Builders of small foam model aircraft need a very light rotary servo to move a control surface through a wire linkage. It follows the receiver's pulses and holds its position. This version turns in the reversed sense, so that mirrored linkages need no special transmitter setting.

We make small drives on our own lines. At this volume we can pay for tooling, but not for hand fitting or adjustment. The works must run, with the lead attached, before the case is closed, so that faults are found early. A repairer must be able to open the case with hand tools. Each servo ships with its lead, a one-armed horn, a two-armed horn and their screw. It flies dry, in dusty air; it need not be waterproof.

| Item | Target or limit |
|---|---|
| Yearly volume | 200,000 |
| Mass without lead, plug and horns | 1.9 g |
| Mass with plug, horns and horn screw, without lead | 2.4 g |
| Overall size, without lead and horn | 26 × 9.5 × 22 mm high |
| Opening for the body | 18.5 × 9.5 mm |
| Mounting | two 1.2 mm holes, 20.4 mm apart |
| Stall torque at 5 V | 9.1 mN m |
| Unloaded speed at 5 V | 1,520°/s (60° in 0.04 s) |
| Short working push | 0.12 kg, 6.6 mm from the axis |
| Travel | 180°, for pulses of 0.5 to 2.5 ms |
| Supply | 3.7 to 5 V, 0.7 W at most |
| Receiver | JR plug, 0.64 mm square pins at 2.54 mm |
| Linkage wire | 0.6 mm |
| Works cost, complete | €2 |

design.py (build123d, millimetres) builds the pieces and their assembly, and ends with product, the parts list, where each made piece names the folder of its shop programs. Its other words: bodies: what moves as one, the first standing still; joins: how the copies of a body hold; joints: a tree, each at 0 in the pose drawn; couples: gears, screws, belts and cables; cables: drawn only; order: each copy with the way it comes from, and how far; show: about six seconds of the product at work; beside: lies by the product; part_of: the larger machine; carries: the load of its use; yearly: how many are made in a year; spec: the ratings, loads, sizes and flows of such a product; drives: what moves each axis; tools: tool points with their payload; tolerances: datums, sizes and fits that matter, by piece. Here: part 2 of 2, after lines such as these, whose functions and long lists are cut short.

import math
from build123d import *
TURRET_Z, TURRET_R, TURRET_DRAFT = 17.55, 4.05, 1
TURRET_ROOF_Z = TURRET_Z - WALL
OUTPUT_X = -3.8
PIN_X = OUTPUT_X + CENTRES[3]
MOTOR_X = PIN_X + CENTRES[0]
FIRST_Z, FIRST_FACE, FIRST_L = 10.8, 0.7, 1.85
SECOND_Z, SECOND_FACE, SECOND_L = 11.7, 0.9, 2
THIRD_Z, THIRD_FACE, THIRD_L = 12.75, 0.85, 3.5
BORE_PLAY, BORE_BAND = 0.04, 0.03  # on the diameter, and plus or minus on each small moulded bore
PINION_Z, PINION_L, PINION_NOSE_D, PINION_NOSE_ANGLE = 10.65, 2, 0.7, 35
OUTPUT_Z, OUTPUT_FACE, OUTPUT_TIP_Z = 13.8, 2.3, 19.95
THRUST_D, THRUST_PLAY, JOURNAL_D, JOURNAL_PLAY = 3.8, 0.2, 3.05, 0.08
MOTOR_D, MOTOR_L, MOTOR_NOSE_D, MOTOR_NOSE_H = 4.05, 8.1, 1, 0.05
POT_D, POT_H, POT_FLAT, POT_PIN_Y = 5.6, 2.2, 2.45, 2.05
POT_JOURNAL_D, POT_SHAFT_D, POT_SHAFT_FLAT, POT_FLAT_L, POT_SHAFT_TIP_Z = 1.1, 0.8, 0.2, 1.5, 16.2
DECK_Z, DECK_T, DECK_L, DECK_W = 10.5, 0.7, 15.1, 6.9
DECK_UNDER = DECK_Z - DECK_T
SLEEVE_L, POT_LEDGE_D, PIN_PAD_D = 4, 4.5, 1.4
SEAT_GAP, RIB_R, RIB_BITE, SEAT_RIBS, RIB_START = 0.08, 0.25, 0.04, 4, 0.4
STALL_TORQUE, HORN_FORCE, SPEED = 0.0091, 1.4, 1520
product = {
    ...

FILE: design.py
    # The gear seats are held as closely as a precision mould allows; the carrier's core pins are corrected after the first shots, until its centres lie within 0.02
    "tolerances": {
        "Carrier": {"datums": [[PIN_X, -DECK_W / 3, DECK_Z], [PIN_X, 0, DECK_UNDER]], "features": [
            {"at": [OUTPUT_X - POT_D / 2 - SEAT_GAP, 0, DECK_Z - POT_H / 2], "size": [-0.04, 0.04], "position": 0.04},
            {"at": [MOTOR_X + MOTOR_D / 2 + SEAT_GAP, 0, DECK_Z - SLEEVE_L / 2], "size": [-0.04, 0.04], "position": 0.04},
            {"at": [PIN_X, 0, DECK_UNDER], "size": [-BORE_BAND, BORE_BAND]},
        ]},
        "Upper shell": {"features": [
            {"at": [OUTPUT_X, 0, TURRET_Z], "size": [-0.035, 0.035]},
            {"at": [PIN_X, 0, TURRET_ROOF_Z], "size": [-0.04, 0.02]},
        ]},
        "Motor pinion": {"features": [{"at": [0, 0, PINION_L / 4], "size": [-BORE_BAND, BORE_BAND]}]},
        "Output gear": {"features": [
            {"at": [JOURNAL_D / 2, 0, TURRET_Z - OUTPUT_Z], "size": [-0.035, 0.035]},
            {"at": [0, 0, POT_SHAFT_TIP_Z - OUTPUT_Z - POT_FLAT_L / 2], "size": [-BORE_BAND, BORE_BAND]},
        ]},
        **{name: {"features": [{"at": [0, 0, length / 2], "size": [-BORE_BAND, BORE_BAND]}]}
           for name, length in (("First gear", FIRST_L), ("Second gear", SECOND_L), ("Third gear", THIRD_L))},
    },
    "part_of": "radio-controlled model aircraft",
    "carries": [{"on": ["Output gear-1"], "newtons": HORN_FORCE, "way": [0, 1, 0]}],
    "beside": ["Single horn-1", "Double horn-1", "Horn screw-1"],
    "spec": {
        "grams": 2.4, "volts": 5, "watts": 0.7,
        "loads": [{"joint": "output", "newton_metres": STALL_TORQUE}, {"on": "Output gear-1", "newtons": HORN_FORCE, "way": [0, 1, 0], "at": [OUTPUT_X, 0, OUTPUT_TIP_Z]}],
    },
}
